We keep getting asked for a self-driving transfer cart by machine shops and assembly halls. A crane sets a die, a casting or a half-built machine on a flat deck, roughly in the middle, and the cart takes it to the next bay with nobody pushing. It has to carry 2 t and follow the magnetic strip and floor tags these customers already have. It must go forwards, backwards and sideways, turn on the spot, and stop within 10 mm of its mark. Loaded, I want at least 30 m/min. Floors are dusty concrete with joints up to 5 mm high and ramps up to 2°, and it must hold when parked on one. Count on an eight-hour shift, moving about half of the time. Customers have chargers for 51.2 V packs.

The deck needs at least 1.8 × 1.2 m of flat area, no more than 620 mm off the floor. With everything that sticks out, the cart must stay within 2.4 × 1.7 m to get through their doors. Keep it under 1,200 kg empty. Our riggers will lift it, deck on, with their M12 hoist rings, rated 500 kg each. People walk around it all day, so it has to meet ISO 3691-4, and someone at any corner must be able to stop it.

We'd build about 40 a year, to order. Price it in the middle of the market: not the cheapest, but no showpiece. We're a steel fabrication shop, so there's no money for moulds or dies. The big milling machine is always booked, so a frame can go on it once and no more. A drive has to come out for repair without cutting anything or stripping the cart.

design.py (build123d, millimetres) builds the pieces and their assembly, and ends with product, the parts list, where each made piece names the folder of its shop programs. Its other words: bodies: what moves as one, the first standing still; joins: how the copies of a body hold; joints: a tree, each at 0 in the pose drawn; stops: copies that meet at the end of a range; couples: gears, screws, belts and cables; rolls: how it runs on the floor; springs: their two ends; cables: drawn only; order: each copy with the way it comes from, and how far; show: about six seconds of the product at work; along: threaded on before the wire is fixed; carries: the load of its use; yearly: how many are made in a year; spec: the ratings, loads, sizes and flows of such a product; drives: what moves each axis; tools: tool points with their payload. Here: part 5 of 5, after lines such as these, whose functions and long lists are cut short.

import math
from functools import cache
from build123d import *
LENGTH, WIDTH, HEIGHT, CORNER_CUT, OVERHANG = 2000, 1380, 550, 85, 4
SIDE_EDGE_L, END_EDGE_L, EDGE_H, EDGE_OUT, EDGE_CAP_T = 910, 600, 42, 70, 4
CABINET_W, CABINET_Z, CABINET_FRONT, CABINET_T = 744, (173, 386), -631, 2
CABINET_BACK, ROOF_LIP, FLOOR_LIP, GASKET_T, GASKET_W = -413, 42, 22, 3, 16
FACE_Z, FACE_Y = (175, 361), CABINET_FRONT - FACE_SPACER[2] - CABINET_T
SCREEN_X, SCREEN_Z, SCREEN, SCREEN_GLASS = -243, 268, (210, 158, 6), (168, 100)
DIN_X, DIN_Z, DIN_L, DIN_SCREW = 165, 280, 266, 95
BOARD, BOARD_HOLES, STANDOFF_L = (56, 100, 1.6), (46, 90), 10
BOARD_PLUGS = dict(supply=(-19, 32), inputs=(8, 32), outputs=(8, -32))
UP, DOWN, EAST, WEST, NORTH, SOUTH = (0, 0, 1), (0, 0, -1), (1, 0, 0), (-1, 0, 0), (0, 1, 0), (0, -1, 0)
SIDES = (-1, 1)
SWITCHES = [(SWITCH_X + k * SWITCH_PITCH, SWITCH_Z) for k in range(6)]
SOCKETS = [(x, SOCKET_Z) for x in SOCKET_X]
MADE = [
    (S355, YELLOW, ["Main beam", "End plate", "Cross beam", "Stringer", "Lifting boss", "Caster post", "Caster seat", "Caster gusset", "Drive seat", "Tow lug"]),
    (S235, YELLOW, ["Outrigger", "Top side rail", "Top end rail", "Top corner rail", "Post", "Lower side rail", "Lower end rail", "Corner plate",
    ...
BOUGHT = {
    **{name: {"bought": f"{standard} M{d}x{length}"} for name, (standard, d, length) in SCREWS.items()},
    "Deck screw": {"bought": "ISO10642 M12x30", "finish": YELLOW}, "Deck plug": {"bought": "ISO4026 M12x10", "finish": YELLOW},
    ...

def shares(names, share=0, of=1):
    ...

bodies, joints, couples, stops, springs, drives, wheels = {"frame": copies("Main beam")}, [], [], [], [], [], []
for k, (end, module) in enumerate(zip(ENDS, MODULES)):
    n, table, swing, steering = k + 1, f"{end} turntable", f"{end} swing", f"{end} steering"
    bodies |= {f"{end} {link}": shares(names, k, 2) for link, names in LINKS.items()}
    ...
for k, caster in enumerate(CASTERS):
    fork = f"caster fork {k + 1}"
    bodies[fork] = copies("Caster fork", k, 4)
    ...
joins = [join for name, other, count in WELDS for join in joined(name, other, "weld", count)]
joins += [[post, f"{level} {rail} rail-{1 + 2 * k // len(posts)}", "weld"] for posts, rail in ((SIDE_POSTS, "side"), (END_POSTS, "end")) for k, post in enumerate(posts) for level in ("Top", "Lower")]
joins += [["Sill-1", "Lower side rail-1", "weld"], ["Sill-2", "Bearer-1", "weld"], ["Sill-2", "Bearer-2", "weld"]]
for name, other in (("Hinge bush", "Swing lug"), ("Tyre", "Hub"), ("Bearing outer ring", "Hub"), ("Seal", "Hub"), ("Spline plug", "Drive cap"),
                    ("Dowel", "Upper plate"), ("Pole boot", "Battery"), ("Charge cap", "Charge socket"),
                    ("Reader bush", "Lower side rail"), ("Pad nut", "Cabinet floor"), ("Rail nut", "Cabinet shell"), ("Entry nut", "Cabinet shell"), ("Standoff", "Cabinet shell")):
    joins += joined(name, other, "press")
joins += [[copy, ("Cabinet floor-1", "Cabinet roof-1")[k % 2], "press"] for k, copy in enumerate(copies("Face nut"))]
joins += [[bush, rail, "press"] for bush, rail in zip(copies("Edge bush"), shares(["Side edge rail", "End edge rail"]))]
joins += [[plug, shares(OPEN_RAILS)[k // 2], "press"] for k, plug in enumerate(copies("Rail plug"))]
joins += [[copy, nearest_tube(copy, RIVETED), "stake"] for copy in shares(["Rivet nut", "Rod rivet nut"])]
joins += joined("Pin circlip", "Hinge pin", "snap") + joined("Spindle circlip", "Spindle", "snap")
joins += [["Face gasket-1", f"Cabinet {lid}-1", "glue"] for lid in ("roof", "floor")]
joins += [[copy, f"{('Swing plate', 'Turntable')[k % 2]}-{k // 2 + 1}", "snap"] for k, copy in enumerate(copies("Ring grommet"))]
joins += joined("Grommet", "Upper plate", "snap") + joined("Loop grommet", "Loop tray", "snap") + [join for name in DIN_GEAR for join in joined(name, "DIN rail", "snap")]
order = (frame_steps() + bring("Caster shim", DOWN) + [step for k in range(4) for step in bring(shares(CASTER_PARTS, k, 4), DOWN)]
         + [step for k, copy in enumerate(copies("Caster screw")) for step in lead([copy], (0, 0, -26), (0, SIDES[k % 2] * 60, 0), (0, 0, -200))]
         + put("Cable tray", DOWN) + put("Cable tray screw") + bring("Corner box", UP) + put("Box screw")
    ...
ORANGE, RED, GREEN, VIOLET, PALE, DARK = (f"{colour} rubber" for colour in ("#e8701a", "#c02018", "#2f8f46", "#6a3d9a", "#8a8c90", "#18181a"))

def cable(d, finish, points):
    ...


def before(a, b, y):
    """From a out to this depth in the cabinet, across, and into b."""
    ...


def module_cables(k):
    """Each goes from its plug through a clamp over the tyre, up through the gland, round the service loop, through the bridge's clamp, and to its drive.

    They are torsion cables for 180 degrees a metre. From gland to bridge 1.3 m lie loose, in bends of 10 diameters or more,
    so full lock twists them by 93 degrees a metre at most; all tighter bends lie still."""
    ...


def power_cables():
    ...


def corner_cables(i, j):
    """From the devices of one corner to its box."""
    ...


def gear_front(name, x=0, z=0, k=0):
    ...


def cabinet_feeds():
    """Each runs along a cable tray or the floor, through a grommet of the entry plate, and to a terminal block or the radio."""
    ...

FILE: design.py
def cabinet_wires():
    board = lambda plug: (BOARD_PLUGS[plug][0], CABINET_BACK - STANDOFF_L - BOARD[2], DIN_Z + BOARD_PLUGS[plug][1])
    left, right = (lambda x, z, k=k: gear_front("Terminal block", x, z, k) for k in range(2))
    converter, breakers, controller, safety = (lambda x, z, name=name: gear_front(name, x, z) for name in ("Converter", "Circuit breakers", "Controller", "Safety controller"))
    monitor, relay = (lambda k, z, name=name: gear_front(name, 0, z, k) for name in ("Speed monitor", "Safety relay"))
    wires = [
        (left(22, 36), converter(0, 52), RED), (converter(0, 26), breakers(-14, 26), RED),
        (breakers(14, 40), board("supply"), RED), (breakers(0, 2), controller(-32, 2), RED), (breakers(14, -40), safety(-14, -40), RED),
        (breakers(-14, -18), left(22, -18), RED), (breakers(0, -47), relay(0, -47), RED), (breakers(-14, -40), relay(1, -40), RED),
        (left(22, -36), safety(-14, -20), PALE), (safety(14, 0), right(-22, 0), PALE), (safety(-14, 0), controller(38, 10), VIOLET),
        (left(22, 18), monitor(0, 12), GREEN), (right(-22, 18), monitor(1, 12), GREEN), (monitor(0, 36), safety(-4, 24), PALE), (monitor(1, 44), safety(10, 44), PALE),
        (right(0, -18), gear_front("Edge evaluator", 0, -10), DARK), (gear_front("Edge evaluator", 0, 24), safety(14, 24), PALE),
        *[(safety(14, -20 - 10 * k), relay(k, -20 - 10 * k), PALE) for k in range(2)],
        *[(relay(k, 9 + 18 * k), right(12, 9 + 18 * k), RED) for k in range(2)],
        (gear_front("Radio", 0, 10), controller(38, 24), VIOLET), (controller(24, 36), board("inputs"), PALE),
        (board("outputs"), right(-22, -36), PALE), (controller(38, 36), right(-22, 36), VIOLET),
        ((SCREEN_X, FACE_Y + 34, SCREEN_Z - 40), controller(-38, -36), GREEN),
    ]
    inputs = [converter(-12, 10), controller(-15, -36), safety(0, 10), controller(15, -36), controller(30, -36), safety(0, 36)]
    wires += [((x, FACE_Y + CABINET_T + 48, z), end, PALE) for (x, z), end in zip(SWITCHES, inputs)]
    wires += [((x, FACE_Y + 16, z), controller(20 * k, -10), DARK) for k, (x, z) in enumerate(SOCKETS)]
    link = cable(8, PALE, before(left(0, 36), right(0, 36), -574))
    return [link] + [cable(4, finish, before(a, b, -550 - 5 * (k % 4))) for k, (a, b, finish) in enumerate(wires)]


cables = [*module_cables(0), *module_cables(1), *power_cables(), *cabinet_feeds(), *cabinet_wires(), *[c for i in SIDES for j in SIDES for c in corner_cables(i, j)]]


product = {
    "name": "AGV transfer cart, 2 t",
    "yearly": 40,
    "pieces": {name: {"folder": name.lower().replace(" ", "_"), "material": material, "finish": finish} for material, finish, names in MADE for name in names} | BOUGHT,
    "bodies": bodies,
    "joins": joins,
    "joints": joints,
    "stops": stops,
    "couples": couples,
    "springs": springs,
    "drives": drives,
    "rolls": {"along": EAST, "wheels": wheels},
    "tools": [{"on": "Deck-1", "at": (0, 0, HEIGHT), "payload_kg": 2000}],
    "carries": [{"on": ["Deck-1"], "newtons": 19620}],
    "cables": cables,
    "order": order,
    "show": [
        {"move": {"roll": -700}, "seconds": 1.4},
        {"move": {"front steering": 90, "rear steering": 90}, "seconds": 1.5},
        {"move": {"front steering": -35, "rear steering": 35}, "seconds": 2.1},
        {"move": {"front steering": 0, "rear steering": 0}, "seconds": 0.6},
        {"move": {"roll": -1200}, "seconds": 1},
    ],
    "spec": {"size": [LENGTH + 2 * (EDGE_OUT - OVERHANG), WIDTH + 2 * (EDGE_OUT - OVERHANG), HEIGHT], "grams": 1020000, "volts": 51.2, "watts": 2900,
             "mates": [[copy, "M12"] for copy in shares(["Lifting boss", "Deck"])]},
}
